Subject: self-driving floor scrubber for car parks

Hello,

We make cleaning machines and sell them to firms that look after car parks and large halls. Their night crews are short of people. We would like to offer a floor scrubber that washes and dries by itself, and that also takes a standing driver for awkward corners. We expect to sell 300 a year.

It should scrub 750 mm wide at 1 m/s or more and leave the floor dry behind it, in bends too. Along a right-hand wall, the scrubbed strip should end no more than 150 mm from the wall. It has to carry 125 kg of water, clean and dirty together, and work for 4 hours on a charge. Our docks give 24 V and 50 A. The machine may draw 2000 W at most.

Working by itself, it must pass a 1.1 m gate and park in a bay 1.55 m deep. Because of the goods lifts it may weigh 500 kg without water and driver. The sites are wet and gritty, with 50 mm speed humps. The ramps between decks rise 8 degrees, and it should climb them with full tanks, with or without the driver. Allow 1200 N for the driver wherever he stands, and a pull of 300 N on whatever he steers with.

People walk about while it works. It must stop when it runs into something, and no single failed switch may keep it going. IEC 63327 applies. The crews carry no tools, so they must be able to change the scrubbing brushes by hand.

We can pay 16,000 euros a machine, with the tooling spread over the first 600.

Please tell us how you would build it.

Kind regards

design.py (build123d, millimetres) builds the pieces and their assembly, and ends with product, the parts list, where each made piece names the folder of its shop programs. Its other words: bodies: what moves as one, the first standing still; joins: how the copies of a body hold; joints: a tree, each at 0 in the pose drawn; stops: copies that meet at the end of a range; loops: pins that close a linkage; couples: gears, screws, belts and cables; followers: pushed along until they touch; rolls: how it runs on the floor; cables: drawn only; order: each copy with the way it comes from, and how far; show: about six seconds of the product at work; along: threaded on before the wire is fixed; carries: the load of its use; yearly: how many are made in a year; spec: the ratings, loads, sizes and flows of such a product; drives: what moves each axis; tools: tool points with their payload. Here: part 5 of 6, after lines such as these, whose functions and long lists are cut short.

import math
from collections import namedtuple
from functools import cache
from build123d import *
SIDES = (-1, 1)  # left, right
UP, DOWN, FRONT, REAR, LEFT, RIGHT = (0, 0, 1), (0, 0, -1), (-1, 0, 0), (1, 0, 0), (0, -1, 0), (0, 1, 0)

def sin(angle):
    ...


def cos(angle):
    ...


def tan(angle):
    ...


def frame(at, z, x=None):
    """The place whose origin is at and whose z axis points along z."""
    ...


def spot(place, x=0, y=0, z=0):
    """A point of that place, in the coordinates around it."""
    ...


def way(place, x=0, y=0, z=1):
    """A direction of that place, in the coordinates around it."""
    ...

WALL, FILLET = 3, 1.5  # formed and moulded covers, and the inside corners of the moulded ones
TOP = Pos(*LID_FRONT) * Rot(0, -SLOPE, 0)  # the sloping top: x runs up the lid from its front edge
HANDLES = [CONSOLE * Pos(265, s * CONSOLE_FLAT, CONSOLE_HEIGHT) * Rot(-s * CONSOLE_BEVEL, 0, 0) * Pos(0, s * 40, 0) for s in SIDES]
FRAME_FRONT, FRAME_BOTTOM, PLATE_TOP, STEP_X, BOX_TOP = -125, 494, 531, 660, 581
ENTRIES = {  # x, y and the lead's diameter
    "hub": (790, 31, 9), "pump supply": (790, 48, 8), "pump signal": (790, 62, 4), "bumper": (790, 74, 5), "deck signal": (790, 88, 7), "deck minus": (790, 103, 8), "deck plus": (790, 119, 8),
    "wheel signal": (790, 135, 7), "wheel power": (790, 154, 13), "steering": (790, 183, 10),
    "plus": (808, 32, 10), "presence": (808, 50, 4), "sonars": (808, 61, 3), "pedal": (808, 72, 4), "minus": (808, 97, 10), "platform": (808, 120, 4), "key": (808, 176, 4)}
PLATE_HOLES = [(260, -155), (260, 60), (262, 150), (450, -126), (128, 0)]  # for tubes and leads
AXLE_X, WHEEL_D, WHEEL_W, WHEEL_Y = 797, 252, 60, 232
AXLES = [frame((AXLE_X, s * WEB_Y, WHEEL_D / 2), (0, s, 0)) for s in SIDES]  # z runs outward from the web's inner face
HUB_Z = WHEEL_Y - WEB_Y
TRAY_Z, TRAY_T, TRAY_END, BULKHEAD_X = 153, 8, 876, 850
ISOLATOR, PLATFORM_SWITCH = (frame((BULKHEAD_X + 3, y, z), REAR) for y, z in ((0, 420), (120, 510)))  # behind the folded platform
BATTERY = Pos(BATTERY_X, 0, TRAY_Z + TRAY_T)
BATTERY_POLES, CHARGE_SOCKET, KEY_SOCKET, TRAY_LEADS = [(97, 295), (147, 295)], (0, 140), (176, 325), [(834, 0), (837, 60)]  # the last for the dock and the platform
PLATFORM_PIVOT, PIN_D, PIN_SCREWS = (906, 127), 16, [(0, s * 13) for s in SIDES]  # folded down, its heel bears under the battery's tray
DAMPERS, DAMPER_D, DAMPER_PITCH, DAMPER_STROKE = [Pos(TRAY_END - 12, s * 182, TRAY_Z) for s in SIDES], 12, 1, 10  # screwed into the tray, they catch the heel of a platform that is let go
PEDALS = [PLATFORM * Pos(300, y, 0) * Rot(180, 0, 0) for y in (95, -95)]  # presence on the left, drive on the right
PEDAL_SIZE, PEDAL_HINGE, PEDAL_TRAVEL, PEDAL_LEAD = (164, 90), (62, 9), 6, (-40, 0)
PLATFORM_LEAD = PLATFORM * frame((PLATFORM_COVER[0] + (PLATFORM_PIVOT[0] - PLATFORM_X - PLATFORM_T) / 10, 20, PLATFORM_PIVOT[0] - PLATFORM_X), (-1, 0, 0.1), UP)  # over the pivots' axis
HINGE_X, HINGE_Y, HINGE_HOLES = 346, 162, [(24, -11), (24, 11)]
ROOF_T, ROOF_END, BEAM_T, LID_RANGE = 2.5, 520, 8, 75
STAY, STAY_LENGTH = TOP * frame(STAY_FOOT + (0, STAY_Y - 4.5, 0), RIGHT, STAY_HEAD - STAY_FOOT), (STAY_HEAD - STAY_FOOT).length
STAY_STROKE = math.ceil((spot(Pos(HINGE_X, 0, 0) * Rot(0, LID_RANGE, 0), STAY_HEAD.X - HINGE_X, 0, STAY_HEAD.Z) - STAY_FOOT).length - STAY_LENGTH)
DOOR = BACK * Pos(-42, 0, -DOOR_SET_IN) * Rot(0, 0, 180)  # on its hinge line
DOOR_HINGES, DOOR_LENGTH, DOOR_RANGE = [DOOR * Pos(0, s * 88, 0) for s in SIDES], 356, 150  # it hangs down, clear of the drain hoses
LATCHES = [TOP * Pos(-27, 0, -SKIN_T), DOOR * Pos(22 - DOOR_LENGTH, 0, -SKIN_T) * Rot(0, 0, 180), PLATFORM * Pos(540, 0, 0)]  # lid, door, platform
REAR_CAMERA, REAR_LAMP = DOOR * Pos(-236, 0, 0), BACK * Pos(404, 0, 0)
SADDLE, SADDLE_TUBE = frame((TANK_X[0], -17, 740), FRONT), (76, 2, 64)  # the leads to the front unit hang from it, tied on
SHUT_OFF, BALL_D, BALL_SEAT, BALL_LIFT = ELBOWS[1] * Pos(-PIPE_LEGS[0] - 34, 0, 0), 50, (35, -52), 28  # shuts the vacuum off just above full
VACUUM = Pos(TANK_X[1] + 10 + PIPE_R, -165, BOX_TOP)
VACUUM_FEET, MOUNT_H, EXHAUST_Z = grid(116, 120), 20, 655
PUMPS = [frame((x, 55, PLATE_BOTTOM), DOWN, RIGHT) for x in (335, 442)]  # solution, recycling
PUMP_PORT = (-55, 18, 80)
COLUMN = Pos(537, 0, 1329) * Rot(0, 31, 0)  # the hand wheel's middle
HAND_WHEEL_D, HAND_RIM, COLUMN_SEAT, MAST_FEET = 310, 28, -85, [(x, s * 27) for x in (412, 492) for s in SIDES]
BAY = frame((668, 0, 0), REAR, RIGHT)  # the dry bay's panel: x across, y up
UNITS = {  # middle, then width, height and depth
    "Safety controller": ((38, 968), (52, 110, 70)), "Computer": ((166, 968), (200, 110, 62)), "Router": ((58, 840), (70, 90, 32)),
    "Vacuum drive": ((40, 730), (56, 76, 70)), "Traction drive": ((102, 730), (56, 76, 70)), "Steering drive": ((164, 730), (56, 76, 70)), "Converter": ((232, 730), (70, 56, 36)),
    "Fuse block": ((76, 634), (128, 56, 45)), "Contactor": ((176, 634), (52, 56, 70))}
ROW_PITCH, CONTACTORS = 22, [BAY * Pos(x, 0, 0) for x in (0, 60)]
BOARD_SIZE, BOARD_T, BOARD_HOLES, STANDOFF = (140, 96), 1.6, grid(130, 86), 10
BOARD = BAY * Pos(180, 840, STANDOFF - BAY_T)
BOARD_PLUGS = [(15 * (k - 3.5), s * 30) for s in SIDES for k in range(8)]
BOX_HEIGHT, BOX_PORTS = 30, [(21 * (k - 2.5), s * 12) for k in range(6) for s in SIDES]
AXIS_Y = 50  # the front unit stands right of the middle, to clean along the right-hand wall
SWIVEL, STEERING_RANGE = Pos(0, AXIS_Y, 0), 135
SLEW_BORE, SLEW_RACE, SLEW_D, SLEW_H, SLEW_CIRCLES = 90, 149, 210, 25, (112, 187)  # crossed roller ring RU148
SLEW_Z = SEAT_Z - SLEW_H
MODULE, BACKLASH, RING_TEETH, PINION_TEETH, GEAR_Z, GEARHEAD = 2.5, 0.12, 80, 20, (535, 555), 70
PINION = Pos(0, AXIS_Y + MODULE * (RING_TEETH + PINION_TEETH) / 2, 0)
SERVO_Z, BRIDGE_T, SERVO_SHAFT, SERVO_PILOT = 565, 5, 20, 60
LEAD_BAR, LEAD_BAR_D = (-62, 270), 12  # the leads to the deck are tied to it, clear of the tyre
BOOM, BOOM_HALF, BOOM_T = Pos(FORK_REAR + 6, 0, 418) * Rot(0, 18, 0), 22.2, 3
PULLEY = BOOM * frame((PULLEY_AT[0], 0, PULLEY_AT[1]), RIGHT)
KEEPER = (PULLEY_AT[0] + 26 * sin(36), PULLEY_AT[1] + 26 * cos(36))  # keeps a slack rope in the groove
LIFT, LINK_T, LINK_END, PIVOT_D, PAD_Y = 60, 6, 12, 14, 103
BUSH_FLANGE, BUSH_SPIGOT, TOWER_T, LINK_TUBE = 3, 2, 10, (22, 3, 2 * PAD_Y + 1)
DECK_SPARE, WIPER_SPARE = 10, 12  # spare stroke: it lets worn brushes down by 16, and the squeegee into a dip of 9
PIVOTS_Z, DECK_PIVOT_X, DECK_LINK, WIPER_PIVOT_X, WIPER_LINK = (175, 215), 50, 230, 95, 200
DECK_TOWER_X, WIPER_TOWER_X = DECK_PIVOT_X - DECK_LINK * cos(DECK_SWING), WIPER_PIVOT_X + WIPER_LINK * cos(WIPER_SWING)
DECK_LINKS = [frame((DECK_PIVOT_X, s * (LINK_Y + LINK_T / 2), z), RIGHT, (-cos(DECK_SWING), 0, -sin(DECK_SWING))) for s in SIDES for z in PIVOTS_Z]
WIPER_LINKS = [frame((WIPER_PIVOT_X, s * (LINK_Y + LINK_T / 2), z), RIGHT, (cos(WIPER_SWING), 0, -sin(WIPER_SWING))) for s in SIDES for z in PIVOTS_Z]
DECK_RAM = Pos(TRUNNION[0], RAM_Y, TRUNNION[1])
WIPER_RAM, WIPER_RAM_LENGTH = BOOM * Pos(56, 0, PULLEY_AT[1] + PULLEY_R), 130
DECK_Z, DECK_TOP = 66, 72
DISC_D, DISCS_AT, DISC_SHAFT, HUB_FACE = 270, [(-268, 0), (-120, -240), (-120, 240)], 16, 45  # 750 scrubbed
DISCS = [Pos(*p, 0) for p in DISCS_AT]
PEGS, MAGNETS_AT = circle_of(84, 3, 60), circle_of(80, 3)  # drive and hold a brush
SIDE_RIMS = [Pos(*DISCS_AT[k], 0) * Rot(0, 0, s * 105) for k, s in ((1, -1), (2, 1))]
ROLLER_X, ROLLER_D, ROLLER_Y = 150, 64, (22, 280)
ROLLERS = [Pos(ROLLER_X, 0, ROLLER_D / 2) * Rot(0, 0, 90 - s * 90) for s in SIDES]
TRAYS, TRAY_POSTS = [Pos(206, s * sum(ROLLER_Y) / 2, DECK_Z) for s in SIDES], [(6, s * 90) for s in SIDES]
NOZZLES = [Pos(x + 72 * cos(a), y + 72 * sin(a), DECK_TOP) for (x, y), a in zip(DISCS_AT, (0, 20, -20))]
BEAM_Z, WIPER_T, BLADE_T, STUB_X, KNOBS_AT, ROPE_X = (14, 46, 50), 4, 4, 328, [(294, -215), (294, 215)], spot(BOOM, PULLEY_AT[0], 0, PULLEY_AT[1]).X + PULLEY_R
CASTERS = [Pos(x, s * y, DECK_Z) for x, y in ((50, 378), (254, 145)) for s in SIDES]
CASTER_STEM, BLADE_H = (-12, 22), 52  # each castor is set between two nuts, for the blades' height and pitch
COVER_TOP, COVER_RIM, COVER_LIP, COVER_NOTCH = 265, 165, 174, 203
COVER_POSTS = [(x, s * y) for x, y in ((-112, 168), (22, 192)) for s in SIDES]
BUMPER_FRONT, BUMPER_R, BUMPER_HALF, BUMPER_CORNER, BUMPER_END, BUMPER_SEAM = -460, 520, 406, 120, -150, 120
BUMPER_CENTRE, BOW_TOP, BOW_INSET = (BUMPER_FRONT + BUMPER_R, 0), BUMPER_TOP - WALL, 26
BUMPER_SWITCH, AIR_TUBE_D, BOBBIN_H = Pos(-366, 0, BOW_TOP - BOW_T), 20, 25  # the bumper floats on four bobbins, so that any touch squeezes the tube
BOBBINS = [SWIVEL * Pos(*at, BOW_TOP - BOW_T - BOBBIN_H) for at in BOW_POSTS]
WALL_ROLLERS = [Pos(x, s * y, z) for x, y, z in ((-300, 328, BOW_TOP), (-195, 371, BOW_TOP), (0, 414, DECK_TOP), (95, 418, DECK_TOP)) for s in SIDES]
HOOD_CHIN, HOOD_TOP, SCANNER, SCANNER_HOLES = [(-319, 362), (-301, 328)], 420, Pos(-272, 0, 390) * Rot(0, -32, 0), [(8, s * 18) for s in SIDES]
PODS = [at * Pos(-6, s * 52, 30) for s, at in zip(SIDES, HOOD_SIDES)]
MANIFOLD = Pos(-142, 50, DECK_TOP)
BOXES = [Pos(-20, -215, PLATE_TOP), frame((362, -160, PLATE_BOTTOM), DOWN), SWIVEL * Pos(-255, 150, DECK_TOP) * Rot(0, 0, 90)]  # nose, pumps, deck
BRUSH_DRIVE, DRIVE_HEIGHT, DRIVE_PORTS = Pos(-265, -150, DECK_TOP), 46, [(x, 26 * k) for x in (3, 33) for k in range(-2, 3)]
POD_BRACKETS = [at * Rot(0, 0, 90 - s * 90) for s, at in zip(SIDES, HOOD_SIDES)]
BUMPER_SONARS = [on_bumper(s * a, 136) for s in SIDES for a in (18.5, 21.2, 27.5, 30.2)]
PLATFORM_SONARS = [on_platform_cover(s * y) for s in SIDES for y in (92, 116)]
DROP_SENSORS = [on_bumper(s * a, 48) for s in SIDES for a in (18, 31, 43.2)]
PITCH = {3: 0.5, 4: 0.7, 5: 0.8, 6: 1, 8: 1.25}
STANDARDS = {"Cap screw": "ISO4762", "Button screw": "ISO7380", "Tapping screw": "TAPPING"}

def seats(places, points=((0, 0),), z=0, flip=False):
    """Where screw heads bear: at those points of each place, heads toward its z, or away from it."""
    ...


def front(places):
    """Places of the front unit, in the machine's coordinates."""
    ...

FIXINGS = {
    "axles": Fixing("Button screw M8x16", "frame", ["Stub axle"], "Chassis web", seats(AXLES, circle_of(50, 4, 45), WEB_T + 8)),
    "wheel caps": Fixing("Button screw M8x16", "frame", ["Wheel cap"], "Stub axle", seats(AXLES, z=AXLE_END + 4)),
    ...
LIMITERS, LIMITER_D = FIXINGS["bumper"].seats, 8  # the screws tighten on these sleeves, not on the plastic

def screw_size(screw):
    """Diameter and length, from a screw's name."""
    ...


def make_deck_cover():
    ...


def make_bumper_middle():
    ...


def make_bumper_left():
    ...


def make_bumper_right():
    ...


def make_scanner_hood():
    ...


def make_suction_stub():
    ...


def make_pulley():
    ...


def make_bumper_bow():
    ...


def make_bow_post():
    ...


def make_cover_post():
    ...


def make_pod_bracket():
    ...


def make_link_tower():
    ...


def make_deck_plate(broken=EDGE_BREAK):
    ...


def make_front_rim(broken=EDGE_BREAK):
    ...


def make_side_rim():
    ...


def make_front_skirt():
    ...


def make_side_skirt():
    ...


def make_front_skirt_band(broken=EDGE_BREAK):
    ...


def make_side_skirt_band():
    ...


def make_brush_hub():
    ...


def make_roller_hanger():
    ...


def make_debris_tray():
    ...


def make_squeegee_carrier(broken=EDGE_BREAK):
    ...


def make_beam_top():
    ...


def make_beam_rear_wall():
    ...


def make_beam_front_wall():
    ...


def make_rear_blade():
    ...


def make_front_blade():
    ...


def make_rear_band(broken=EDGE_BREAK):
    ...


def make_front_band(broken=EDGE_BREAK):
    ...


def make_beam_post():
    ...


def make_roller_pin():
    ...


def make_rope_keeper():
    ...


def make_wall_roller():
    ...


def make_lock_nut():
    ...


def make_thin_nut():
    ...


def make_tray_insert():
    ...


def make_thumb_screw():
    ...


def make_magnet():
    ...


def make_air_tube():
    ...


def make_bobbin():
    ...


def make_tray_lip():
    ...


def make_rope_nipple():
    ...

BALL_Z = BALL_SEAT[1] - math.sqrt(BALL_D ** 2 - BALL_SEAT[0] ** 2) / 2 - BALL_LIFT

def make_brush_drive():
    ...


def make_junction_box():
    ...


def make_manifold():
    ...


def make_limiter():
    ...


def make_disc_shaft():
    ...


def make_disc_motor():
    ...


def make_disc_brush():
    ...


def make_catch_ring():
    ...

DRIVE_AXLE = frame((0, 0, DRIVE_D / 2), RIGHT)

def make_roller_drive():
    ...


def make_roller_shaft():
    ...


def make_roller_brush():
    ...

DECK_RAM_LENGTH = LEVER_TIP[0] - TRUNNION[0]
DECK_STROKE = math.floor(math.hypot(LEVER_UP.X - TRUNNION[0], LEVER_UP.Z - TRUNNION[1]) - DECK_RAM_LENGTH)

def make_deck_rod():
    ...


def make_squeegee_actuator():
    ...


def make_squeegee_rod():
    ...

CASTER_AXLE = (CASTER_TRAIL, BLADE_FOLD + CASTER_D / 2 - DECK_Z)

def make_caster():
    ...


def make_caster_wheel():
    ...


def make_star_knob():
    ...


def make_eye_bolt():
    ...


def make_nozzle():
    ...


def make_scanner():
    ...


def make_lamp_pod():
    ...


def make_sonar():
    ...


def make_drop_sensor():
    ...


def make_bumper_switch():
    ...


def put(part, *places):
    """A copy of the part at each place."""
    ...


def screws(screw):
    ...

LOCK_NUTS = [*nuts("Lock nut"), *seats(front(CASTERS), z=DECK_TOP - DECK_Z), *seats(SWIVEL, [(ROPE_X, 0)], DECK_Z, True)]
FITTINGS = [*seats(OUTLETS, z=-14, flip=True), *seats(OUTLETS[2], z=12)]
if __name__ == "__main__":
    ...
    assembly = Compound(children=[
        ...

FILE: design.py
        SWIVEL * DECK_RAM * make_deck_rod(),  # Deck rod-1
        SWIVEL * WIPER_RAM * make_squeegee_actuator(),  # Squeegee actuator-1
        SWIVEL * WIPER_RAM * make_squeegee_rod(),  # Squeegee rod-1
        SWIVEL * WIPER_RAM * Pos(WIPER_RAM_LENGTH + LIFT, 0, 0) * make_rope_nipple(),  # Rope nipple-1
        SWIVEL * BOOM * frame((KEEPER[0], -25, KEEPER[1]), RIGHT) * make_rope_keeper(),  # Rope keeper-1
        SWIVEL * PULLEY * make_pulley(),  # Pulley-1
        *put(make_lock_nut(), LOCK_NUTS),  # Lock nut
        BOXES[0] * make_junction_box(),  # Sensor hub-1
        *put(make_junction_box(), BOXES[1:]),  # Junction box
        SWIVEL * BRUSH_DRIVE * make_brush_drive(),  # Brush drive-1
        SWIVEL * MANIFOLD * make_manifold(),  # Manifold-1
        SWIVEL * make_deck_plate(),  # Deck plate-1
        *put(make_link_tower(), front([Pos(x, s * (PAD_Y - TOWER_T), 0) * Rot(0, 0, 90 - s * 90) for x in (DECK_TOWER_X, WIPER_TOWER_X) for s in SIDES])),  # Link tower
        SWIVEL * make_front_rim(),  # Front rim-1
        *put(make_side_rim(), front(SIDE_RIMS)),  # Side rim
        SWIVEL * make_front_skirt(),  # Front skirt-1
        *put(make_side_skirt(), front(SIDE_RIMS)),  # Side skirt
        SWIVEL * make_front_skirt_band(),  # Front skirt band-1
        *put(make_side_skirt_band(), front(SIDE_RIMS)),  # Side skirt band
        *put(make_bow_post(), BOBBINS),  # Bow post
        *put(make_bobbin(), BOBBINS),  # Bobbin
        *put(make_cover_post(), seats(SWIVEL, COVER_POSTS, COVER_TOP - WALL)),  # Cover post
        SWIVEL * make_bumper_bow(),  # Bumper bow-1
        SWIVEL * make_air_tube(),  # Air tube-1
        *put(make_disc_motor(), front(DISCS)),  # Disc motor
        *put(make_disc_shaft(), front(DISCS)),  # Disc shaft
        *put(make_brush_hub(), front(DISCS)),  # Brush hub
        *put(make_magnet(), seats(front(DISCS), MAGNETS_AT, HUB_FACE)),  # Magnet
        *put(make_disc_brush(), front(DISCS)),  # Disc brush
        *put(make_catch_ring(), front(DISCS)),  # Catch ring
        *put(make_nozzle(), front(NOZZLES)),  # Nozzle
        SWIVEL * ROLLERS[1] * make_roller_hanger(),  # Roller hanger-1
        SWIVEL * ROLLERS[1] * Rot(90, 0, 0) * Pos(0, 0, -45) * make_roller_pin(),  # Roller pin-1
        *put(make_roller_brush(), front(ROLLERS)),  # Roller brush
        *put(make_roller_drive(), front(ROLLERS)),  # Roller drive
        *put(make_roller_shaft(), front(ROLLERS)),  # Roller shaft
        *put(make_debris_tray(), front(TRAYS)),  # Debris tray
        *put(make_tray_lip(), front(TRAYS)),  # Tray lip
        *put(make_tray_insert(), seats(front(TRAYS), TRAY_POSTS)),  # Tray insert
        *put(make_thumb_screw(), seats(front(TRAYS), TRAY_POSTS, DECK_TOP - DECK_Z)),  # Thumb screw
        SWIVEL * make_squeegee_carrier(),  # Squeegee carrier-1
        SWIVEL * make_beam_top(),  # Beam top-1
        SWIVEL * make_beam_rear_wall(),  # Beam rear wall-1
        SWIVEL * make_beam_front_wall(),  # Beam front wall-1
        *put(make_beam_post(), seats(SWIVEL, KNOBS_AT, BEAM_Z[2])),  # Beam post
        SWIVEL * Pos(STUB_X, 0, BEAM_Z[1]) * make_suction_stub(),  # Suction stub-1
        SWIVEL * make_rear_blade(),  # Rear blade-1
        SWIVEL * make_front_blade(),  # Front blade-1
        SWIVEL * make_rear_band(),  # Rear band-1
        SWIVEL * make_front_band(),  # Front band-1
        *put(make_star_knob(), seats(SWIVEL, KNOBS_AT, DECK_TOP)),  # Star knob
        SWIVEL * Pos(ROPE_X, 0, DECK_TOP) * make_eye_bolt(),  # Eye bolt-1
        *put(make_caster(), front(CASTERS)),  # Caster
        *put(make_caster_wheel(), front(CASTERS)),  # Caster wheel
        *put(make_thin_nut(), seats(front(CASTERS), flip=True)),  # Thin nut
        *put(make_wall_roller(), front(WALL_ROLLERS)),  # Wall roller
        SWIVEL * make_deck_cover(),  # Deck cover-1
        SWIVEL * make_bumper_middle(),  # Bumper middle-1
        SWIVEL * make_bumper_left(),  # Bumper left-1
        SWIVEL * make_bumper_right(),  # Bumper right-1
        *put(make_limiter(), LIMITERS),  # Limiter
        SWIVEL * BUMPER_SWITCH * make_bumper_switch(),  # Bumper switch-1
        *put(make_sonar(), front(BUMPER_SONARS), PLATFORM_SONARS),  # Sonar
        *put(make_drop_sensor(), front(DROP_SENSORS)),  # Drop sensor
        SWIVEL * SCANNER * make_scanner_hood(),  # Scanner hood-1
        SWIVEL * SCANNER * make_scanner(),  # Scanner-1
        *put(make_pod_bracket(), front(POD_BRACKETS)),  # Pod bracket
        *put(make_lamp_pod(), front(PODS)),  # Lamp pod
        *screws("Button screw M3x6"),  # Button screw M3x6
        *screws("Button screw M3x10"),  # Button screw M3x10
        *screws("Button screw M4x6"),  # Button screw M4x6
        *screws("Button screw M4x8"),  # Button screw M4x8
        *screws("Button screw M4x10"),  # Button screw M4x10
        *screws("Button screw M4x12"),  # Button screw M4x12
        *screws("Button screw M5x8"),  # Button screw M5x8
        *screws("Button screw M5x10"),  # Button screw M5x10
        *screws("Button screw M5x12"),  # Button screw M5x12
        *screws("Button screw M5x16"),  # Button screw M5x16
        *screws("Button screw M5x20"),  # Button screw M5x20
        *screws("Button screw M6x10"),  # Button screw M6x10
        *screws("Button screw M6x12"),  # Button screw M6x12
        *screws("Button screw M6x16"),  # Button screw M6x16
        *screws("Button screw M6x20"),  # Button screw M6x20
        *screws("Button screw M8x16"),  # Button screw M8x16
        *screws("Button screw M8x20"),  # Button screw M8x20
        *screws("Button screw M8x50"),  # Button screw M8x50
        *screws("Cap screw M3x6"),  # Cap screw M3x6
        *screws("Cap screw M3x10"),  # Cap screw M3x10
        *screws("Cap screw M4x8"),  # Cap screw M4x8
        *screws("Cap screw M4x10"),  # Cap screw M4x10
        *screws("Cap screw M4x30"),  # Cap screw M4x30
        *screws("Cap screw M5x10"),  # Cap screw M5x10
        *screws("Cap screw M5x12"),  # Cap screw M5x12
        *screws("Cap screw M5x16"),  # Cap screw M5x16
        *screws("Cap screw M6x10"),  # Cap screw M6x10
        *screws("Cap screw M6x12"),  # Cap screw M6x12
        *screws("Cap screw M6x16"),  # Cap screw M6x16
        *screws("Cap screw M8x12"),  # Cap screw M8x12
        *screws("Cap screw M8x16"),  # Cap screw M8x16
        *screws("Cap screw M8x20"),  # Cap screw M8x20
        *screws("Cap screw M8x25"),  # Cap screw M8x25
        *screws("Cap screw M8x60"),  # Cap screw M8x60
        *screws("Cap screw M8x80"),  # Cap screw M8x80
        *screws("Tapping screw 4.2x19"),  # Tapping screw 4.2x19
    ])


# ---------------------------------------------------------------- the product
def made(material, finish, *names, **more):
    return {name: {"folder": name.lower().replace(" ", "_"), "material": material, "finish": finish, **more} for name in names}


def bought(what, finish, grams, *names, material=None, threads=()):
    """One bought unit; several names are its fixed and its moving part, with the grams of each."""
    grams = grams if isinstance(grams, tuple) else (grams,)
    return {name: {"bought": what, "finish": finish, "grams": g, **({"material": material} if material else {}), **({"threads": list(threads)} if threads else {})} for name, g in zip(names, grams)}


def thread(d, pitch, z0, z1, male=True):
    return {"male": male, "d": d, "pitch": pitch, "from": [0, 0, z0], "to": [0, 0, z1]}


def tapped(name, at, near=1000):
    """The threads of a bought unit that stands at that place: one for each screw that ends in it."""
    found = []
    for f in FIXINGS.values():
        d, length = screw_size(f.screw)
        for seat in f.seats if f.into == name else ():
            here = at.inverse() * seat
            if here.position.length < near:
                found.append({"male": False, "d": d, "pitch": PITCH[int(d)], "from": list(spot(here, 0, 0, -f.grip)), "to": list(spot(here, 0, 0, -length - 2 * PITCH[int(d)] * (name != "Rubber mount")))})
    return found


def n(name, *numbers):
    """The names of a piece's copies: those numbers, or the first."""
    return [f"{name}-{k}" for k in numbers or (1,)]


def upto(name, last, first=1):
    return n(name, *range(first, last + 1))


def first(*names):
    return [f"{name}-1" for name in names]


def screws_of(key):
    """The names of the copies that belong to one fixing."""
    before = 0
    for name, f in FIXINGS.items():
        if name == key:
            return upto(f.screw, before + len(f.seats), before + 1)
        before += len(f.seats) * (f.screw == FIXINGS[key].screw)


def nuts_of(key):
    """The names of the nuts that belong to one fixing."""
    keys, nut = list(FIXINGS), FIXINGS[key].into
    before = sum(len(FIXINGS[k].seats) for k in keys[:keys.index(key)] if FIXINGS[k].into == nut)
    return upto(nut, before + len(FIXINGS[key].seats), before + 1)


def step(copies, toward=UP, travel=1500):
    """One step of the order: the copies come from that direction."""
    return {"put": [copies] if isinstance(copies, str) else copies, "from": [round(v, 6) for v in Vector(toward).normalized()], "travel": travel}


def routed(copies, *moves):
    """One step whose copies take several straight moves, given from their place outward."""
    return {"put": [copies] if isinstance(copies, str) else copies, "path": [[round(v, 4) for v in Vector(move)] for move in moves]}


def each(copies, places, sign=1, travel=300):
    """Steps for copies that come along the z axes of their places; those that come the same way share a step."""
    ways = {}
    for copy, place in zip(copies, places):
        ways.setdefault(tuple(round(v, 6) + 0.0 for v in way(place) * sign), []).append(copy)
    return [step(names, toward, travel) for toward, names in ways.items()]


def screwed(*keys, only=slice(None)):
    """The steps that drive the screws of those fixings."""
    return [s for key in keys for s in each(screws_of(key)[only], FIXINGS[key].seats[only], travel=screw_size(FIXINGS[key].screw)[1] + 2)]


def group(name, start, *steps):
    """What is built aside first."""
    return {"group": name, "steps": [{"put": [start] if isinstance(start, str) else start}, *steps]}


def pair(name, travel=600):
    """A left and a right copy, each from its side."""
    return [step(f"{name}-1", LEFT, travel), step(f"{name}-2", RIGHT, travel)]


def joined(kind, one, *others):
    return [[one, other, kind] for other in others]


def hinge(name, on, place, point=(0, 0, 0), axis=UP, **more):
    """A hinge whose moving body has the joint's name."""
    return {"name": name, "type": "hinge", "on": on, "moves": name, "at": list(spot(place, *point)), "axis": list(way(place, *axis)), **more}


STEEL, STAINLESS, ALUMINIUM = "mild steel S235", "stainless steel 304", "aluminium 6061-T6"
DARK, BLACK, SILVER, DARK_PLASTIC, BLACK_PLASTIC = "#38393c paint", "#19191b paint", "#d4d6da paint", "#333437 plastic", "#17181a plastic"
M22 = [thread(22, 1, 0, -14)]
PIECES = {
    **made(STEEL, DARK, "Chassis side", "Chassis floor", "Chassis web", "Top plate", "Front bar", "Chassis rail", "Rear plate", "Box top", "Battery tray", "Striker", "Bulkhead",
           "Body side left", "Body side right", "Rear wall", "Door sill", "Door jamb", "Hinge beam", "Roof ledge", "Console bar", "Panel lug", "Rear door", "Roof", "Lid", "Stay lug", "Nose bracket",
           "Bearing seat", "Partition", "Kerb", "Body corner", "Console lug", "Camera bracket", "Camera bridge", "Door hook", "Lid rib"),
    **made(STEEL, BLACK, "Fork crown", "Fork cheek", "Fork back", "Fork brow", "Hood bracket", "Fork apron", "Fork flare", "Pivot pad", "Actuator ear", "Boom", "Bumper bow", "Pod bracket",
           "Deck link", "Link tube", "Squeegee link", "Lift lever", "Lead bar"),
    **made(STEEL, "zinc steel", "Bay panel", "Servo bridge", "Shaft washer", "Bearing spacer"),
    **made(STAINLESS, "stainless steel", "Tank shell", "Tank side", "Tank divider", "Tank baffle", "Tank top", "Tank runner", "Filter shelf", "Float bracket", "Elbow", "Riser", "Drain stub", "Hose holder",
           "Outlet socket", "Stay boss", "Detergent tube", "Detergent end", "Sump tube", "Saddle"),
    **made(STAINLESS, BLACK, "Deck plate", "Link tower", "Front rim", "Side rim", "Squeegee carrier", "Beam top", "Beam rear wall", "Beam front wall", "Beam post", "Suction stub", "Rear band", "Front band",
           "Front skirt band", "Side skirt band", "Bow post", "Cover post"),
    **made("steel S355MC", DARK, "Platform"),
    **made("steel C45", "zinc steel", "Stub axle", "Platform pin"),
    **made("alloy steel 42CrMo4", "blackened steel", "Ring gear", "Pinion"),
    **made(ALUMINIUM, BLACK, "Neck"),
    **made(ALUMINIUM, "aluminium", "Panel post", "Platform post", "Mast spacer", "Brush hub", "Roller hanger"),
    **made("phosphor bronze", "bronze", "Pivot bush", "Long bush", "Trunnion bush"),
    **made("acetal (POM)", BLACK_PLASTIC, "Pulley"),
    **made("ABS", SILVER, "Side panel left", "Side panel right", "Console", "Fascia", "Radar cover", "Wheel cap", "Cap badge"),
    **made("ABS", DARK_PLASTIC, "Nose", "Nose floor", "Platform cover", "Cheek cover"),
    **made("ABS", "#202224 plastic", "Deck cover", "Bumper middle", "Bumper left", "Bumper right", "Hub cover", "Scanner hood", "Hinge cover"),
    **made("PA6-GF30", "#202224 plastic", "Mast left", "Mast right"),
    **made("PP", "#202224 plastic", "Debris tray"),
    **made("rubber NR", "black rubber", "Rear blade", "Front blade", "Front skirt", "Side skirt", "Tread mat"),
    **made("foam", "black rubber", "Lid gasket"),
    **made("FR4", "green", "IO board"),
    **{f.screw: {"bought": STANDARDS[f.screw.rpartition(" ")[0]] + " " + f.screw.split()[-1], "material": STAINLESS, "finish": "blackened steel"} for f in FIXINGS.values()},
    "Lock nut": {"bought": "ISO7040 M8"}, "Roller pin": {"bought": "ISO2338 10x90"}, "Bearing inner": {"bought": "BEARING 6205"}, "Bearing outer": {"bought": "BEARING 6205"}, "Standoff": {"bought": "STANDOFF M3x10"},
    "Clinch nut": {"bought": "CLINCH M5"}, "Tray insert": {"bought": "INSERT M4x8"}, "Magnet": {"bought": "MAGNET 12x5"},
    "Bridge dowel": {"bought": "ISO2338 8x12"}, "Rope keeper": {"bought": "ISO2338 5x50"}, "Thin nut": {"bought": "ISO4035 M8"},
    "Circlip": {"bought": "retaining clip DIN 471, 25 x 1.2", "material": "spring steel", "finish": "blackened steel", "grams": 2, "flexible": True},
    **bought("knurled thumb screw DIN 464, M4 x 12", "stainless steel", 7, "Thumb screw", material=STAINLESS, threads=[thread(4, 0.7, 0, -12)]),
    **bought("push-in fitting M12 x 1.5 for 8 mm tube, with sealing ring", "stainless steel", 18, "Tube fitting", material=STAINLESS, threads=[thread(12, 1.5, 0, -9)]),
    **bought("swivelling cuff for a 38 mm suction hose", "black rubber", 25, "Hose cuff", material="rubber EPDM"),
    **bought("worm-drive hose clip 25 to 40", "stainless steel", 18, "Hose clip", material=STAINLESS),
    **bought("air tube for a safety bumper, 20 mm with a gluing lip, ends plugged", "black rubber", 140, "Air tube", material="rubber EPDM"),
    **bought("fan 92 x 25 with finger guard, 24 V 7 W, 130 m3/h", BLACK_PLASTIC, 130, "Fan"),
    **bought("flanged exhaust silencer for 38 mm hose", BLACK_PLASTIC, 190, "Silencer", material="PP"),
    **bought("ball float shut-off in a screened cage, push fit on 38 mm tube", "white plastic", (95, 12), "Float cage", "Float ball", material="PP"),
    **bought("expanding drain plug 35 with wing handle", "black rubber", 45, "Sump plug", material="rubber EPDM"),
    **bought("push-on injection tee for 8 mm tube, with a check valve in its 4 mm branch", "white plastic", 8, "Dosing tee", material="PP"),
    **bought("rubber bobbin 20 x 25, M6 stud and M6 insert", "black rubber", 18, "Bobbin", material="rubber NR"),
    **bought("push-on rubber lip seal for a 2 mm edge, cut to length", "black rubber", 30, "Tray lip", material="rubber EPDM"),
    **bought("barrel nipple 14 x 31, swaged on 3 mm wire rope", "stainless steel", 35, "Rope nipple", material=STAINLESS),
    **bought("low foot pedal with return spring, two tracks, 5 to 24 V, IP67", BLACK_PLASTIC, (160, 90), "Pedal base", "Pedal treadle"),
    **bought("battery isolator switch 24 V 200 A, lockable", "#c81e1e plastic", 320, "Isolator"),
    **bought("inductive safety switch M12, 24 V", "stainless steel", 30, "Platform switch", threads=[thread(12, 1, 0, -24)]),
    **bought("sensor nut M12 x 1", "stainless steel", 5, "Switch nut", threads=[thread(12, 1, 0, 4, False)]),
    **bought("hydraulic shock absorber M12 x 1 for side load, 10 stroke, 15 J, with return spring", "stainless steel", (32, 8), "Platform damper", "Damper plunger", material=STAINLESS),
    **bought("thin nut M12 x 1", "stainless steel", 5, "Damper nut", threads=[thread(DAMPER_D, DAMPER_PITCH, 0, 4, False)]),
    **bought("telescopic lid stay with a catch at full length", "stainless steel", (110, 60), "Stay tube", "Stay rod", material=STAINLESS),
    **bought("polyurethane wheel 250 x 60 on a cast iron centre, seats for 6205", "#2b2e2f plastic", 6500, "Rear wheel"),
    **bought("lithium iron phosphate battery 24 V 240 Ah with management, protection, thermistor, key input, fused charging port and booted poles", BLACK, 64000, "Battery"),
    **bought("charging contact block 24 V 50 A", "copper", 220, "Dock contacts"),
    **bought("crossed roller slewing bearing RU148, sealed", "steel", (3100, 1800), "Slewing ring outer", "Slewing ring inner"),
    **bought("servo motor 24 V 200 W with absolute encoder and planetary gearbox 70:1", BLACK, (3420, 180), "Steering servo", "Steering shaft"),
    **bought("wheel drive: servo motor 24 V 400 W, planetary gearbox 30:1, spring brake, encoder, tyre 210 x 75", "#2b2e2f paint", (13500, 6500), "Wheel drive", "Drive wheel"),
    **bought("sealed gear motor 24 V 150 W 270 rpm", BLACK, (3380, 120), "Disc motor", "Disc shaft"),
    **bought("sealed gear motor 24 V 60 W 750 rpm", BLACK, (1300, 60), "Roller drive", "Roller shaft"),
    **bought("disc brush 270, polypropylene bristles, steel catch ring", BLACK_PLASTIC, 815, "Disc brush", material="PP"),
    **bought("disc brush 270, polypropylene bristles, steel catch ring", "zinc steel", 85, "Catch ring", material=STEEL),
    **bought("roller brush 64 x 258, nylon bristles", BLACK_PLASTIC, 320, "Roller brush", material="PA6"),
    **bought("linear actuator 24 V 40 W 1500 N, self-locking, push only, with end switches", "aluminium", (1100, 250), "Deck actuator", "Deck rod"),
    **bought("linear actuator 24 V 30 W 750 N, self-locking, with end switches", BLACK, (900, 250), "Squeegee actuator", "Squeegee rod"),
    **bought("CAN distribution box 24 V, twelve M12 sockets with switched outputs, IP67", BLACK_PLASTIC, 210, "Junction box"),
    **bought("Ethernet and USB sensor hub 12 V, twelve M12 sockets, IP67", BLACK_PLASTIC, 210, "Sensor hub"),
    **bought("push-in tube manifold 8 to 3 x 6", BLACK_PLASTIC, 18, "Manifold", material="acetal (POM)"),
    **bought("flanged, knurled press-in insert M5", "brass", 1.5, "Insert", material="brass C360", threads=[thread(5, 0.8, -3, 2.8, False)]),
    **bought("compression limiter for M6, 8 x 3", "zinc steel", 0.4, "Limiter", material=STEEL),
    **bought("open rubber grommet 16 x 12", "black rubber", 1, "Cable bush", material="rubber EPDM"),
    **bought("open rubber grommet 24 x 20", "black rubber", 2, "Wide cable bush", material="rubber EPDM"),
    **bought("cable entry plate with a sealing insert for each lead, IP65", BLACK_PLASTIC, 70, "Entry plate"),
    **bought("sealing grommet 12 x 4", "black rubber", 1, "Grommet", material="rubber EPDM"),
    **bought("drawstring twine", "grey fabric", 0.5, "Drawstring", material="fabric"),
    **bought("polyurethane guide roller 76 x 22, bore 14", "#26292b plastic", 105, "Wall roller", material="TPU"),
    **bought("swivel castor 35 with M8 stem", BLACK, (70, 25), "Caster", "Caster wheel"),
    **bought("star knob 36 with stud M8", BLACK_PLASTIC, 45, "Star knob", threads=[thread(8, 1.25, 0, -18)]),
    **bought("eye bolt M8", "blackened steel", 55, "Eye bolt", threads=[thread(8, 1.25, 0, -16)]),
    **bought("push-in jet M10 for 6 mm tube", "brass", 14, "Nozzle", material="brass", threads=[thread(10, 1.5, 0, -7)]),
    **bought("2D laser scanner 24 V 4 W", "chrome", 130, "Scanner"),
    **bought("twin LED spot lamp 24 V 12 W", BLACK, 320, "Lamp pod"),
    **bought("ultrasonic sensor 24 V 0.2 W", DARK_PLASTIC, 12, "Sonar", material="ABS"),
    **bought("infrared drop sensor 24 V 0.3 W, its optics 30 degrees down", DARK_PLASTIC, 9, "Drop sensor", material="ABS"),
    **bought("air pressure switch for a bumper tube, two contacts 24 V", BLACK_PLASTIC, 35, "Bumper switch"),
    **bought("3D lidar, 16 lines, 12 V 9 W", "#12b4e6 plastic", 840, "Lidar"),
    **bought("LED flashing beacon with sounder 24 V 5 W", "#1468d2 plastic", 110, "Beacon", threads=[thread(22, 1, 0, -12)]),
    **bought("steer-by-wire angle sensor 5 V with its own bearings and friction brake", BLACK, (330, 110), "Steering sensor", "Steering spindle"),
    **bought("steering wheel 310, foam on steel", BLACK_PLASTIC, 1150, "Hand wheel"),
    **bought("bridge handle 130 with M8 inserts", BLACK_PLASTIC, 95, "Grab handle", material="PA6-GF30"),
    **bought("touchscreen 10 inch 12 V 8 W", BLACK_PLASTIC, 750, "Touchscreen"),
    **bought("emergency stop switch 22 mm, two break contacts 24 V", "#c81e1e plastic", 55, "Stop button", threads=M22),
    **bought("emergency stop legend plate 64", "#e6d23c plastic", 3, "Stop label"),
    **bought("key switch 22 mm 24 V", "chrome", 60, "Key switch", threads=M22),
    **bought("push button switch 22 mm 24 V", "chrome", 35, "Push button", threads=M22),
    **bought("panel LED lamp 22 mm 24 V 1 W", DARK_PLASTIC, 30, "Rear lamp", threads=M22),
    **bought("ring nut M22 x 1", "blackened steel", 9, "Ring nut", threads=[thread(22, 1, 0, 4, False)]),
    **bought("oval bezel nut M22 x 1", BLACK_PLASTIC, 12, "Latch bezel", threads=[thread(22, 1, 0, 4, False)]),
    **bought("quarter-turn cam latch with detent and adjustable grip", "blackened steel", (35, 30), "Latch body", "Latch cam"),
    **bought("hinge 42, weld-on", "stainless steel", (36, 26), "Hinge leaf", "Hinge wing", material=STAINLESS),
    **bought("torque hinge 7 N m", "blackened steel", (36, 60), "Door hinge leaf", "Door hinge wing", material=STAINLESS),
    **bought("pocket handle 110 x 70", BLACK_PLASTIC, 40, "Pocket handle", material="ABS"),
    **bought("depth camera with ears 5 V 2 W", BLACK_PLASTIC, 45, "Depth camera"),
    **bought("depth camera with ears 5 V 2.5 W", BLACK_PLASTIC, 80, "Level camera"),
    **bought("docking camera in its housing 12 V 2.5 W", DARK_PLASTIC, 160, "Rear camera"),
    **bought("millimetre-wave radar 12 V 2.5 W, flush", SILVER, 130, "Side radar"),
    **bought("millimetre-wave radar 12 V 2.5 W", BLACK_PLASTIC, 70, "Front radar"),
    **bought("LED fill lamp 12 V 6 W", SILVER, 90, "Head lamp"),
    **bought("blue LED projection lamp 24 V 10 W", BLACK, 180, "Projection lamp"),
    **bought("fanless navigation computer 12 V 60 W", "aluminium", 2200, "Computer"),
    **bought("mobile router with Ethernet switch 12 V 6 W", BLACK, 260, "Router"),
    **bought("servo drive 24 V 25 A, 60 A peak, soft start, CAN, brake output", BLACK, 650, "Traction drive"),
    **bought("servo drive 24 V 15 A, 30 A peak, soft start, CAN", BLACK, 600, "Steering drive"),
    **bought("seven-channel motor drive 24 V 60 A, 15 A a channel, soft start, CAN, ten glands, IP67", BLACK, 900, "Brush drive"),
    **bought("motor drive 24 V 25 A, 50 A peak, soft start, CAN", BLACK, 450, "Vacuum drive"),
    **bought("safety controller 24 V, four two-channel inputs, two monitored contactor outputs", "#e6d23c plastic", 300, "Safety controller"),
    **bought("sealed contactor 24 V 150 A with mirror contact", BLACK_PLASTIC, 450, "Contactor"),
    **bought("covered fuse block 24 V with 150 A main fuse, a switched and a steady bus, and ten branch fuses", BLACK_PLASTIC, 380, "Fuse block"),
    **bought("isolated DC converter 24 V to 12 V and 5 V, 150 W", "aluminium", 320, "Converter"),
    **bought("inertial sensor 5 V 0.5 W", "aluminium", 50, "Inertial unit"),
    **bought("two-stage bypass vacuum motor 24 V 500 W 18 kPa", "zinc steel", 2600, "Vacuum motor"),
    **bought("rubber mount 20 x 20 with two M6 inserts", "black rubber", 20, "Rubber mount"),
    **bought("diaphragm pump 24 V 40 W 4 L/min", BLACK, 1300, "Pump"),
    **bought("solenoid valve 24 V 6 W", BLACK_PLASTIC, 180, "Water valve"),
    **bought("peristaltic dosing pump 24 V 5 W", BLACK_PLASTIC, 130, "Doser"),
    **bought("vented rubber filler plug 25", "black rubber", 8, "Filler cap", material="rubber EPDM"),
    **bought("head of a 10 inch filter housing", "white plastic", 330, "Filter head", material="PP", threads=[thread(100, 3, 25, 40)]),
    **bought("bowl of a 10 inch filter housing, with O-ring", "#2a78c8 plastic", 420, "Filter bowl", material="PP", threads=[thread(100, 3, 25, 42, False)]),
    **bought("pleated filter cartridge 10 inch, 50 micron", "white plastic", 160, "Coarse cartridge", material="PP"),
    **bought("pleated filter cartridge 10 inch, 30 micron", "white plastic", 160, "Fine cartridge", material="PP"),
    **bought("screw-in wire strainer M12 x 1.5", "stainless steel", 45, "Strainer", material=STAINLESS, threads=[thread(12, 1.5, 2, 12)]),
    **bought("stem float switch 24 V, three levels", "stainless steel", 150, "Float switch", material=STAINLESS),
    **bought("mesh filter bag", "grey fabric", 10, "Filter bag", material="fabric"),
    **bought("drain hose 25 with cap, 1 m", "black rubber", 400, "Drain hose", material="rubber EPDM"),
}
for name, at, near in (("Steering shaft", PINION, 1000), ("Disc shaft", SWIVEL * DISCS[0], 100), ("Wheel drive", SWIVEL * DRIVE_AXLE, 1000), ("Squeegee actuator", SWIVEL * WIPER_RAM, 1000), ("Scanner", SWIVEL * SCANNER, 1000),
                       ("Lamp pod", SWIVEL * PODS[0], 100), ("Lidar", Location(), 2000), ("Steering spindle", COLUMN, 1000), ("Hand wheel", COLUMN, 1000), ("Grab handle", HANDLES[0], 100),
                       ("Rear camera", REAR_CAMERA, 1000), ("Sensor hub", BOXES[0], 60), ("Junction box", BOXES[1], 60), ("Rubber mount", VACUUM * Pos(*VACUUM_FEET[0], 0), 50),
                       ("Isolator", ISOLATOR, 100), ("Door hinge wing", DOOR_HINGES[0], 60), ("Bobbin", BOBBINS[0], 50)):
    PIECES[name]["threads"] = tapped(name, at, near)

PIECES["Caster"]["threads"], PIECES["Latch body"]["threads"] = [thread(8, 1.25, *CASTER_STEM)], [thread(22, 1, 0, 9)]
PIECES["Bobbin"]["threads"].append(thread(6, 1, 0, -10))
PIECES["Platform damper"]["threads"] = [thread(DAMPER_D, DAMPER_PITCH, 0.5, 52)]

FORK = [*first("Fork crown", "Fork back", "Fork brow", "Fork apron", "Actuator ear", "Boom", "Lead bar"), *n("Fork cheek", 1, 2), *n("Fork flare", 1, 2), *n("Pivot pad", 1, 2)]
STEM_NUTS = upto("Lock nut", len(LOCK_NUTS), len(LOCK_NUTS) - 4)  # on the castors and the eye bolt
PEDAL_NAMES = ("presence pedal", "drive pedal")
BODIES = {
    "frame": [],
    "swivel": [*FORK, *n("Hood bracket", 1, 2), *n("Cable bush", 4, 5), *first("Slewing ring inner", "Rope keeper", "Ring gear", "Neck", "Wheel drive", "Trunnion bush", "Squeegee actuator", "Scanner hood", "Scanner"),
               *upto("Pivot bush", 8), *n("Wide cable bush", 6, 7), *n("Pod bracket", 1, 2), *n("Lamp pod", 1, 2)],
    "pinion": first("Steering shaft", "Pinion", "Shaft washer"),
    "traction": first("Drive wheel"),
    "deck actuator": first("Deck actuator"),
    "deck rod": first("Deck rod"),
    "lift lever": [*first("Lift lever"), *n("Long bush", 9)],
    "lower links": [*n("Deck link", 1, 2), "Link tube-1"],
    "upper link": n("Deck link", 3),
    "deck": [*first("Deck plate", "Front rim", "Front skirt", "Roller hanger", "Roller pin", "Manifold", "Front skirt band", "Bumper bow", "Air tube", "Deck cover", "Bumper middle", "Bumper left", "Bumper right", "Bumper switch", "Brush drive"),
             *(c for name in ("Link tower", "Side rim", "Side skirt", "Side skirt band", "Roller drive", "Debris tray", "Tray lip") for c in n(name, 1, 2)),
             *(c for name in ("Bow post", "Bobbin", "Cover post", "Long bush", "Tray insert", "Thumb screw") for c in upto(name, 4)),
             *upto("Disc motor", 3), *upto("Nozzle", 3), *upto("Pivot bush", 12, 9), *upto("Sonar", 8), *upto("Drop sensor", 6), *upto("Limiter", 6), *n("Grommet", 4, 5), "Junction box-2"],
    **{f"disc {k}": [*n("Disc shaft", k), *n("Brush hub", k), *n("Disc brush", k), *n("Catch ring", k), *n("Shaft washer", k + 1), *upto("Magnet", 3 * k, 3 * k - 2)] for k in (1, 2, 3)},
    **{f"roller {k}": [*n("Roller shaft", k), *n("Roller brush", k)] for k in (1, 2)},
    "squeegee rod": first("Squeegee rod", "Rope nipple"),
    "pulley": first("Pulley"),
    **{f"squeegee link {k}": n("Squeegee link", k) for k in (1, 2, 3, 4)},
    "squeegee": [*first("Squeegee carrier", "Beam top", "Beam rear wall", "Beam front wall", "Suction stub", "Rear blade", "Front blade", "Rear band", "Front band", "Eye bolt", "Hose cuff"), *n("Link tower", 3, 4), *n("Beam post", 1, 2),
                 *n("Star knob", 1, 2), *upto("Caster", 4), *upto("Thin nut", 4), *upto("Pivot bush", 16, 13), *upto("Long bush", 8, 5), *STEM_NUTS],
    **{f"caster {k}": n("Caster wheel", k) for k in (1, 2, 3, 4)},
    **{f"wall roller {k}": n("Wall roller", k) for k in range(1, 9)},
    **{f"rear wheel {k}": [*n("Rear wheel", k), *n("Bearing outer", 2 * k - 1, 2 * k)] for k in (1, 2)},
    "platform": [*first("Platform", "Tread mat", "Platform cover"), *n("Platform post", 1, 2), *upto("Sonar", 12, 9), *n("Latch body", 3), *n("Ring nut", 8), *n("Cable bush", 6), *n("Pedal base", 1, 2)],
    **{name: n("Pedal treadle", k) for k, name in enumerate(PEDAL_NAMES, 1)},
    **{f"damper {k}": n("Damper plunger", k) for k in (1, 2)},
    "float ball": first("Float ball"),
    "lid": [*first("Lid", "Lid gasket", "Pocket handle", "Latch body", "Latch bezel", "Stay lug", "Lid rib"), *n("Hinge wing", 1, 2), *n("Pivot bush", 18)],
    "stay": first("Stay tube"),
    "stay rod": first("Stay rod"),
    "door": [*first("Rear door", "Rear camera", "Door hook"), *n("Door hinge wing", 1, 2), *n("Latch body", 2), *n("Ring nut", 7)],
    **{f"{name} latch": n("Latch cam", k + 1) for k, name in enumerate(("lid", "door", "platform"))},
    "hand wheel": first("Steering spindle", "Hand wheel", "Hub cover"),
}
for key, fixing in FIXINGS.items():
    BODIES[fixing.body] += screws_of(key) + (nuts_of(key) if fixing.into == "Lock nut" else [])

BODY_SIDES = first("Body side left", "Body side right")
CLINCH_NUTS = [nuts_of("body")[3 * k:3 * k + 3] + nuts_of("nose")[2 * k:2 * k + 2] for k in (0, 1)]
JOINS = [
    *(j for side in n("Chassis side", 1, 2) for j in joined("weld", side, *first("Chassis floor", "Top plate", "Front bar", "Rear plate", "Box top"))),  # MAG
    *(j for web in n("Chassis web", 1, 2) for j in joined("weld", web, *first("Chassis floor", "Top plate", "Battery tray", "Box top"))),
    *joined("weld", "Top plate-1", *n("Chassis rail", 1, 2), *first("Front bar", "Chassis floor", "Bearing seat")), *joined("weld", "Chassis floor-1", *n("Chassis rail", 1, 2)),
    *joined("weld", "Box top-1", *first("Striker", "Partition", "Kerb")),
    *joined("weld", "Tank shell-1", *first("Tank divider", "Tank top", "Filter shelf", "Hose holder", "Saddle"), *(c for name in ("Tank side", "Tank runner", "Elbow", "Drain stub", "Sump tube") for c in n(name, 1, 2)), *upto("Outlet socket", 3)),  # TIG
    *joined("weld", "Tank top-1", *n("Tank side", 1, 2), "Tank divider-1"), *joined("weld", "Tank divider-1", *n("Float bracket", 1, 2), *n("Tank baffle", 1, 2)),
    *joined("weld", "Tank side-1", *n("Tank baffle", 1, 2)), *joined("weld", "Tank side-2", "Stay boss-1"), *joined("weld", "Elbow-1", "Riser-1"),
    *joined("weld", "Detergent tube-1", "Tank shell-1", *n("Detergent end", 1, 2)),
    *(j for k, side in enumerate(BODY_SIDES, 1) for j in joined("weld", side, *first("Rear wall", "Door sill", "Console bar"), f"Roof ledge-{k}", f"Panel lug-{k}", f"Console lug-{k}", *n("Camera bracket", 2 * k - 1, 2 * k))),
    *joined("weld", "Rear wall-1", *n("Door jamb", 1, 2), *n("Body corner", 1, 2)), ["Nose bracket-1", "Camera bridge-1", "weld"],
    *joined("weld", "Lid-1", *n("Hinge wing", 1, 2), *first("Stay lug", "Lid rib")), *joined("weld", "Rear door-1", "Door hook-1"), *joined("weld", "Link tube-1", *n("Deck link", 1, 2)),
    *(j for k in (1, 2) for j in joined("weld", f"Fork cheek-{k}", *first("Fork crown", "Fork back", "Fork brow", "Fork apron", "Lead bar"), f"Fork flare-{k}", f"Pivot pad-{k}")),
    *joined("weld", "Fork cheek-1", "Actuator ear-1"), *joined("weld", "Fork back-1", "Boom-1"),
    *joined("weld", "Deck plate-1", *n("Link tower", 1, 2), "Front rim-1", *n("Side rim", 1, 2), *upto("Bow post", 4), *upto("Cover post", 4)), *joined("weld", "Squeegee carrier-1", *n("Link tower", 3, 4)),
    *joined("weld", "Beam top-1", *first("Beam rear wall", "Beam front wall", "Suction stub"), *n("Beam post", 1, 2)),
    *(j for k in (1, 2) for j in joined("press", f"Rear wheel-{k}", *n("Bearing outer", 2 * k - 1, 2 * k))),
    *joined("press", "Bay panel-1", *upto("Standoff", 4)), *joined("press", "Roller hanger-1", "Roller pin-1"), *joined("press", "Detergent tube-1", "Filler cap-1", "Grommet-3"),
    *(j for k in (1, 2) for j in ([f"Drain stub-{k}", f"Drain hose-{k}", "press"], [f"Hose clip-{k}", f"Drain hose-{k}", "clamp"])), *joined("press", "Tank shell-1", *n("Grommet", 1, 2)),
    ["Filter bag-1", "Riser-1", "clamp"], ["Drawstring-1", "Filter bag-1", "tie"],  # it is the drawstring that clamps the bag
    *([pipe, cuff, "press"] for pipe, cuff in zip(["Suction stub-1", *n("Elbow", 1, 2), *first("Vacuum motor", "Vacuum motor", "Silencer")], upto("Hose cuff", 6))),
    ["Elbow-2", "Float cage-1", "press"], ["Water valve-1", "Dosing tee-1", "press"], ["Boom-1", "Rope keeper-1", "press"], *joined("press", "Top plate-1", *n("Bridge dowel", 1, 2)),
    *(j for k in (1, 2) for j in ([f"Sump tube-{k}", f"Sump plug-{k}", "press"], [f"Debris tray-{k}", f"Tray lip-{k}", "clamp"])),
    *(j for side, clinched in zip(BODY_SIDES, CLINCH_NUTS) for j in joined("press", side, *clinched)),
    *(j for k in (1, 2) for j in joined("press", f"Debris tray-{k}", *n("Tray insert", 2 * k - 1, 2 * k))),  # knurled and set with heat
    *(j for k in range(9) for j in ([f"Magnet-{k + 1}", f"Brush hub-{k // 3 + 1}", "glue"], [f"Magnet-{k + 1}", f"Catch ring-{k // 3 + 1}", "magnet"])),
    *joined("press", "Top plate-1", *upto("Wide cable bush", 5)), *([plate, bush, "press"] for plate, bush in zip([*n("Fork cheek", 1, 2), "Battery tray-1"], upto("Wide cable bush", 8, 6))),
    *joined("press", "Mast left-1", *n("Insert", 1, 3, 5, 7)), *joined("press", "Mast right-1", *n("Insert", 2, 4, 6, 8)), *joined("press", "Nose-1", *upto("Insert", 12, 9)),
    *([plate, bush, "press"] for plate, bush in zip(first("Battery tray", "Body side left", "Body side right", "Fork back", "Fork brow", "Platform cover"), upto("Cable bush", 6))),
    *joined("press", "Bumper middle-1", *n("Limiter", 1, 4)), *joined("press", "Bumper left-1", *n("Limiter", 2, 3)), *joined("press", "Bumper right-1", *n("Limiter", 5, 6)),
    *joined("press", "Deck plate-1", *n("Grommet", 4, 5)),
    *joined("glue", "Side panel left-1", *upto("Panel post", 4), "Side radar-1"), *joined("glue", "Side panel right-1", *upto("Panel post", 8, 5), "Side radar-2"),  # methacrylate
    *joined("glue", "Fascia-1", *first("Radar cover", "Head lamp")), *joined("glue", "Nose-1", "Front radar-1"), *joined("glue", "Console-1", "Touchscreen-1"),  # foam tape
    *joined("glue", "Lid-1", *first("Lid gasket", "Pocket handle")), *joined("glue", "Platform-1", "Tread mat-1"), *joined("glue", "Deck plate-1", "Air tube-1"), *joined("glue", "Platform cover-1", *n("Platform post", 1, 2), *upto("Sonar", 12, 9)),
    *joined("glue", "Bumper left-1", *upto("Sonar", 4), *upto("Drop sensor", 3)), *joined("glue", "Bumper right-1", *upto("Sonar", 8, 5), *upto("Drop sensor", 6, 4)),
    *([f"Wheel cap-{k}", f"Cap badge-{k}", "glue"] for k in (1, 2)),
]

JOINTS = [
    {**hinge("swivel", "frame", SWIVEL, (0, 0, SLEW_Z + SLEW_H / 2), range=[-STEERING_RANGE, STEERING_RANGE]), "name": "steering"},
    hinge("pinion", "frame", PINION, (0, 0, SERVO_Z)),
    hinge("traction", "swivel", SWIVEL * DRIVE_AXLE),
    hinge("deck actuator", "swivel", SWIVEL * DECK_RAM, axis=RIGHT),
    {"name": "deck lift", "type": "slide", "on": "deck actuator", "moves": "deck rod", "at": list(spot(SWIVEL * DECK_RAM, 100)), "axis": REAR, "range": [-DECK_SPARE, DECK_STROKE]},  # the rod only pushes: lowered, the deck floats on its brushes with its own weight
    hinge("lift lever", "swivel", SWIVEL * DECK_LINKS[1]),
    hinge("lower links", "swivel", SWIVEL * DECK_LINKS[0]),
    hinge("upper link", "swivel", SWIVEL * DECK_LINKS[3]),
    hinge("deck", "lift lever", SWIVEL * DECK_LINKS[1], (DECK_LINK, 0, 0)),
    *(hinge(f"disc {k + 1}", "deck", SWIVEL * at, (0, 0, DECK_TOP)) for k, at in enumerate(DISCS)),
    *(hinge(f"roller {k + 1}", "deck", SWIVEL * at, (0, ROLLER_Y[1] + 10, 0), RIGHT) for k, at in enumerate(ROLLERS)),
    {"name": "squeegee lift", "type": "slide", "on": "swivel", "moves": "squeegee rod", "at": list(spot(SWIVEL * WIPER_RAM, 90)), "axis": list(way(WIPER_RAM, -1, 0, 0)), "range": [-WIPER_SPARE, LIFT]},
    hinge("pulley", "swivel", SWIVEL * PULLEY),
    *(hinge(f"squeegee link {k + 1}", "swivel", SWIVEL * at) for k, at in enumerate(WIPER_LINKS)),
    hinge("squeegee", "squeegee link 1", SWIVEL * WIPER_LINKS[0], (WIPER_LINK, 0, 0)),
    *(hinge(f"caster {k + 1}", "squeegee", SWIVEL * at, (CASTER_AXLE[0], 0, CASTER_AXLE[1]), RIGHT) for k, at in enumerate(CASTERS)),  # each also swivels in its own head
    *(hinge(f"wall roller {k + 1}", "deck" if k < 4 else "squeegee", SWIVEL * at, (0, 0, 20)) for k, at in enumerate(WALL_ROLLERS)),
    *(hinge(f"rear wheel {k + 1}", "frame", Pos(spot(at, 0, 0, HUB_Z + WHEEL_W / 2)), axis=RIGHT) for k, at in enumerate(AXLES)),
    hinge("hand wheel", "frame", COLUMN, (0, 0, COLUMN_SEAT), holds_by=first("Steering sensor", "Steering spindle")),
    hinge("platform", "frame", Pos(PLATFORM_PIVOT[0], 0, PLATFORM_PIVOT[1]), axis=RIGHT, range=[0, 90], after={"platform latch": 90}, holds_by="hand"),
    *(hinge(name, "platform", at, (PEDAL_HINGE[0], 0, PEDAL_HINGE[1]), LEFT, range=[0, PEDAL_TRAVEL], holds_by=[f"Pedal base-{k}", f"Pedal treadle-{k}"]) for k, (name, at) in enumerate(zip(PEDAL_NAMES, PEDALS), 1)),
    *({"name": f"damper {k}", "type": "slide", "on": "frame", "moves": f"damper {k}", "at": list(spot(at, 0, 0, TRAY_T)), "axis": UP, "range": [0, DAMPER_STROKE + 0.5]} for k, at in enumerate(DAMPERS, 1)),
    {"name": "float ball", "type": "slide", "on": "frame", "moves": "float ball", "at": list(spot(SHUT_OFF, 0, 0, BALL_Z)), "axis": UP, "range": [0, BALL_LIFT], "holds_by": "load"},
    hinge("lid", "frame", TOP, (HINGE_X, 0, 0), RIGHT, range=[0, LID_RANGE], after={"lid latch": 90}, holds_by=first("Stay tube", "Stay rod")),
    hinge("stay", "frame", STAY),
    {"name": "stay rod", "type": "slide", "on": "stay", "moves": "stay rod", "at": list(spot(STAY, 100)), "axis": list(way(STAY, 1, 0, 0)), "range": [0, STAY_STROKE]},
    hinge("door", "frame", DOOR, axis=RIGHT, range=[0, DOOR_RANGE], after={"door latch": 90}, holds_by=first("Door hinge leaf", "Door hinge wing")),
    *(hinge(f"{name} latch", name, at, holds_by=[f"Latch body-{k + 1}", f"Latch cam-{k + 1}"]) for k, (name, at) in enumerate(zip(("lid", "door", "platform"), LATCHES))),
]
LOOPS = [
    {"between": ["deck rod", "lift lever"], "at": list(spot(SWIVEL * DECK_RAM, DECK_RAM_LENGTH)), "axis": RIGHT},
    {"between": ["stay rod", "lid"], "at": list(spot(STAY, STAY_LENGTH)), "axis": RIGHT},
    *({"between": [name, "deck"], "at": list(spot(SWIVEL * DECK_LINKS[k], DECK_LINK)), "axis": RIGHT} for name, k in (("lower links", 0), ("upper link", 3))),
    *({"between": [f"squeegee link {k + 2}", "squeegee"], "at": list(spot(SWIVEL * at, WIPER_LINK)), "axis": RIGHT} for k, at in enumerate(WIPER_LINKS[1:])),
]
STEERING_RATIO = GEARHEAD * RING_TEETH / PINION_TEETH
DRIVES = [  # motor torque x ratio x efficiency
    {"joint": "steering", "by": first("Steering servo", "Steering shaft"), "rated": round(0.64 * STEERING_RATIO * 0.85), "peak": round(1.27 * STEERING_RATIO * 0.85), "speed": 60},
    {"joint": "traction", "by": first("Wheel drive", "Drive wheel"), "rated": 34, "peak": 100, "speed": 600, "brake": True},
    {"joint": "deck lift", "by": first("Deck actuator", "Deck rod"), "rated": 1500, "peak": 2000, "speed": 9, "brake": True},  # both lifts hold by their self-locking screws; the brush drive limits the deck's push to 950 N
    {"joint": "squeegee lift", "by": first("Squeegee actuator", "Squeegee rod"), "rated": 750, "peak": 1000, "speed": 15, "brake": True},
    *({"joint": f"disc {k}", "by": [f"Disc motor-{k}", f"Disc shaft-{k}"], "rated": 4.5, "peak": 9, "speed": 1620} for k in (1, 2, 3)),
    *({"joint": f"roller {k}", "by": [f"Roller drive-{k}", f"Roller shaft-{k}"], "rated": 0.65, "peak": 1.3, "speed": 4500} for k in (1, 2)),
]


def lead(d, *route, finish="black rubber"):
    """A cable or tube along a route of corners, bent to a little over three diameters. A body's name stands before the corners that it carries."""
    body, corners = "frame", []
    for item in route:
        if isinstance(item, str):
            body = item
        else:
            corners.append((body, Vector(item)))
    ways = [(q - p).normalized() for (_, p), (_, q) in zip(corners, corners[1:])]
    points = [(*corners[0], ways[0])]
    for (body, p), u, v in zip(corners[1:], ways, ways[1:]):
        run = 3.2 * d * tan(u.get_angle(v) / 2)
        points += [(body, p - u * run, u), (body, p + v * run, v)]
    points.append((*corners[-1], ways[-1]))
    points = [p for p, q in zip(points, points[1:]) if (q[1] - p[1]).length > 1] + points[-1:]
    return {"d": d, "finish": finish, "through": [[body, [round(c, 2) for c in p], [round(c, 4) for c in u]] for body, p, u in points]}


def carried(body, *corners):
    """Corners on a body of the front unit, given about the steering axis."""
    return [body, *(spot(SWIVEL, *Vector(c)) for c in corners)]


def plug(place, point, length, out=UP):
    """Where a lead leaves a device, and its first corner."""
    return [spot(place, *point), spot(place, *point) + way(place, *out) * length]


def socket(name, y, x, row=0):
    """From the terminals of a unit in the bay, rearward to x."""
    (_, z), (_, h, d) = UNITS[name]
    z += 10 - h / 2 + row * ROW_PITCH
    return [(BAY.position.X + d, y, z), (x, y, z)]


def header(k, x):
    """From a plug on the board, rearward to x."""
    start = spot(BOARD, *BOARD_PLUGS[k], BOARD_T)
    return [start, (x, start.Y, start.Z)]


def port(box, k, length=20):
    return ["deck" if box == DECK_BOX else "frame", *plug(BOXES[box], (*BOX_PORTS[k], BOX_HEIGHT), length)]


def gland(k, z):
    """From the brush drive, up to z."""
    return ["deck", *plug(SWIVEL * BRUSH_DRIVE, (*DRIVE_PORTS[k], DRIVE_HEIGHT), z - DECK_TOP - DRIVE_HEIGHT)]


def into(corners):
    """The same corners, for a lead that ends there."""
    return [c for c in corners if isinstance(c, str)] + [c for c in corners if not isinstance(c, str)][::-1]


def entry(name, *heights):
    """Corners over and under a lead's insert in the entry plate."""
    return [(*ENTRIES[name][:2], z) for z in heights]


def over_entry(unit, name, row=0):
    """From the terminal that stands in line with a lead's insert."""
    x, y, _ = ENTRIES[name]
    return socket(unit, y, x, row)


def down_neck(name, d, z):
    """Up the tank's front, over the saddle, and down the neck, in which it is free to twist from the saddle to the fork."""
    lane, x, inside = NECK_LANES[name]
    r = (SADDLE_TUBE[0] + d + 1) / 2 / cos(22.5)
    over = [(x, SADDLE.position.Y + r * cos(a), SADDLE.position.Z + r * sin(a)) for a in (157.5, 112.5, 67.5, 22.5)]
    return [(x, lane, z), (x, lane, 610), (x, over[0][1], 700), *over, (x, over[-1][1], 660), (inside[0], AXIS_Y + inside[1], 585), *carried("swivel", (*inside, 350 - inside[0]))]


def trunk(name, *route):
    """A lead's way from the entry plate, under the tank and through the neck."""
    _, y, d = ENTRIES[name]
    return [*entry(name, LANE_Z), (640, y, LANE_Z), (330, NECK_LANES[name][0], LANE_Z), *down_neck(name, d, LANE_Z), *route]


def over_bar(d, y, z):
    """Over the bar in the fork, and in a slack bight on to the deck, to z."""
    gap = (LEAD_BAR_D + d + 1) / 2
    return [*carried("swivel", (LEAD_BAR[0] - gap * sin(55), y, LEAD_BAR[1] + gap * cos(55))), *carried("deck", (-155, y, z - 12), (-205, y, z))]


def to_deck(d, y, z, start, *end):
    """A lead from a device on the fork to one on the deck."""
    return lead(d, *start, *over_bar(d, y, z), *end)


def to_platform(name, u, v, *end):
    """Down behind the battery, along the platform's pivot axis, where it only twists, and into the platform's cover."""
    (x, y), (axis, z), bush = TRAY_LEADS[1], PLATFORM_PIVOT, PLATFORM_LEAD.position
    return [*entry(name, 330), (x - u, y + v, 215), (x - u, y + v, z + u), (axis + v, y + v, z + u), "platform", (axis + v, bush.Y + u, z + u), (axis + v, bush.Y + u, bush.Z + 25), *end]


def down_to(end, *start):
    """From a device in the console or on the mast, down the bay's dry side to a plug or terminal."""
    face, (x, y, z) = end
    return [*start, (x, y, z + 45), (x, y, z), face]


def chain(body, places, depth):
    """Short leads from the back of each sensor to the next."""
    return [lead(3, body, *plug(a, (0, 0, -depth), 10, DOWN), *into(plug(b, (0, 0, -depth), 10, DOWN))) for a, b in zip(places, places[1:])]


def hose(d, *route):
    return lead(d, *route, finish="#202224 plastic" if d > 20 else "white plastic")


def pump_port(k, s, z):
    start = spot(PUMPS[k], PUMP_PORT[0], s * PUMP_PORT[1], PUMP_PORT[2])
    return [start, (start.X, start.Y, z)]


def outlet(k, z):
    return [spot(FITTINGS[k], 0, 0, 16), (*PLATE_HOLES[k], z)]


NECK_LANES = {  # y under the tank, x on the saddle, and the place at the neck's foot
    "wheel power": (-64, 41.5, (27, -9)), "wheel signal": (-78, 30.5, (16.5, -16)), "deck plus": (-90, 22.5, (8, -18)), "deck minus": (-102, 14, (-1, -19)),
    "deck signal": (-113, 6, (-9.5, -18)), "bumper": (-123, -0.5, (-17, -16)), "water": (-135, -7.5, (-25, -12))}
LANE_Z, HOSE_LANE, HOSE_D = PLATE_TOP + 8, (-4, 15), 42
POLE_Z = BATTERY.position.Z + BATTERY_POLES[0][1]
NOSE_BOX, PUMP_BOX, DECK_BOX = range(3)
AIR_TUBE_X, DOSING_LANE, SIGNAL_LANE = BUMPER_FRONT + BOW_INSET - AIR_TUBE_D / 2, (PLATE_HOLES[3][0] - 6.5, PLATE_HOLES[3][1]), (PLATE_HOLES[3][0], PLATE_HOLES[3][1] + 6.5)
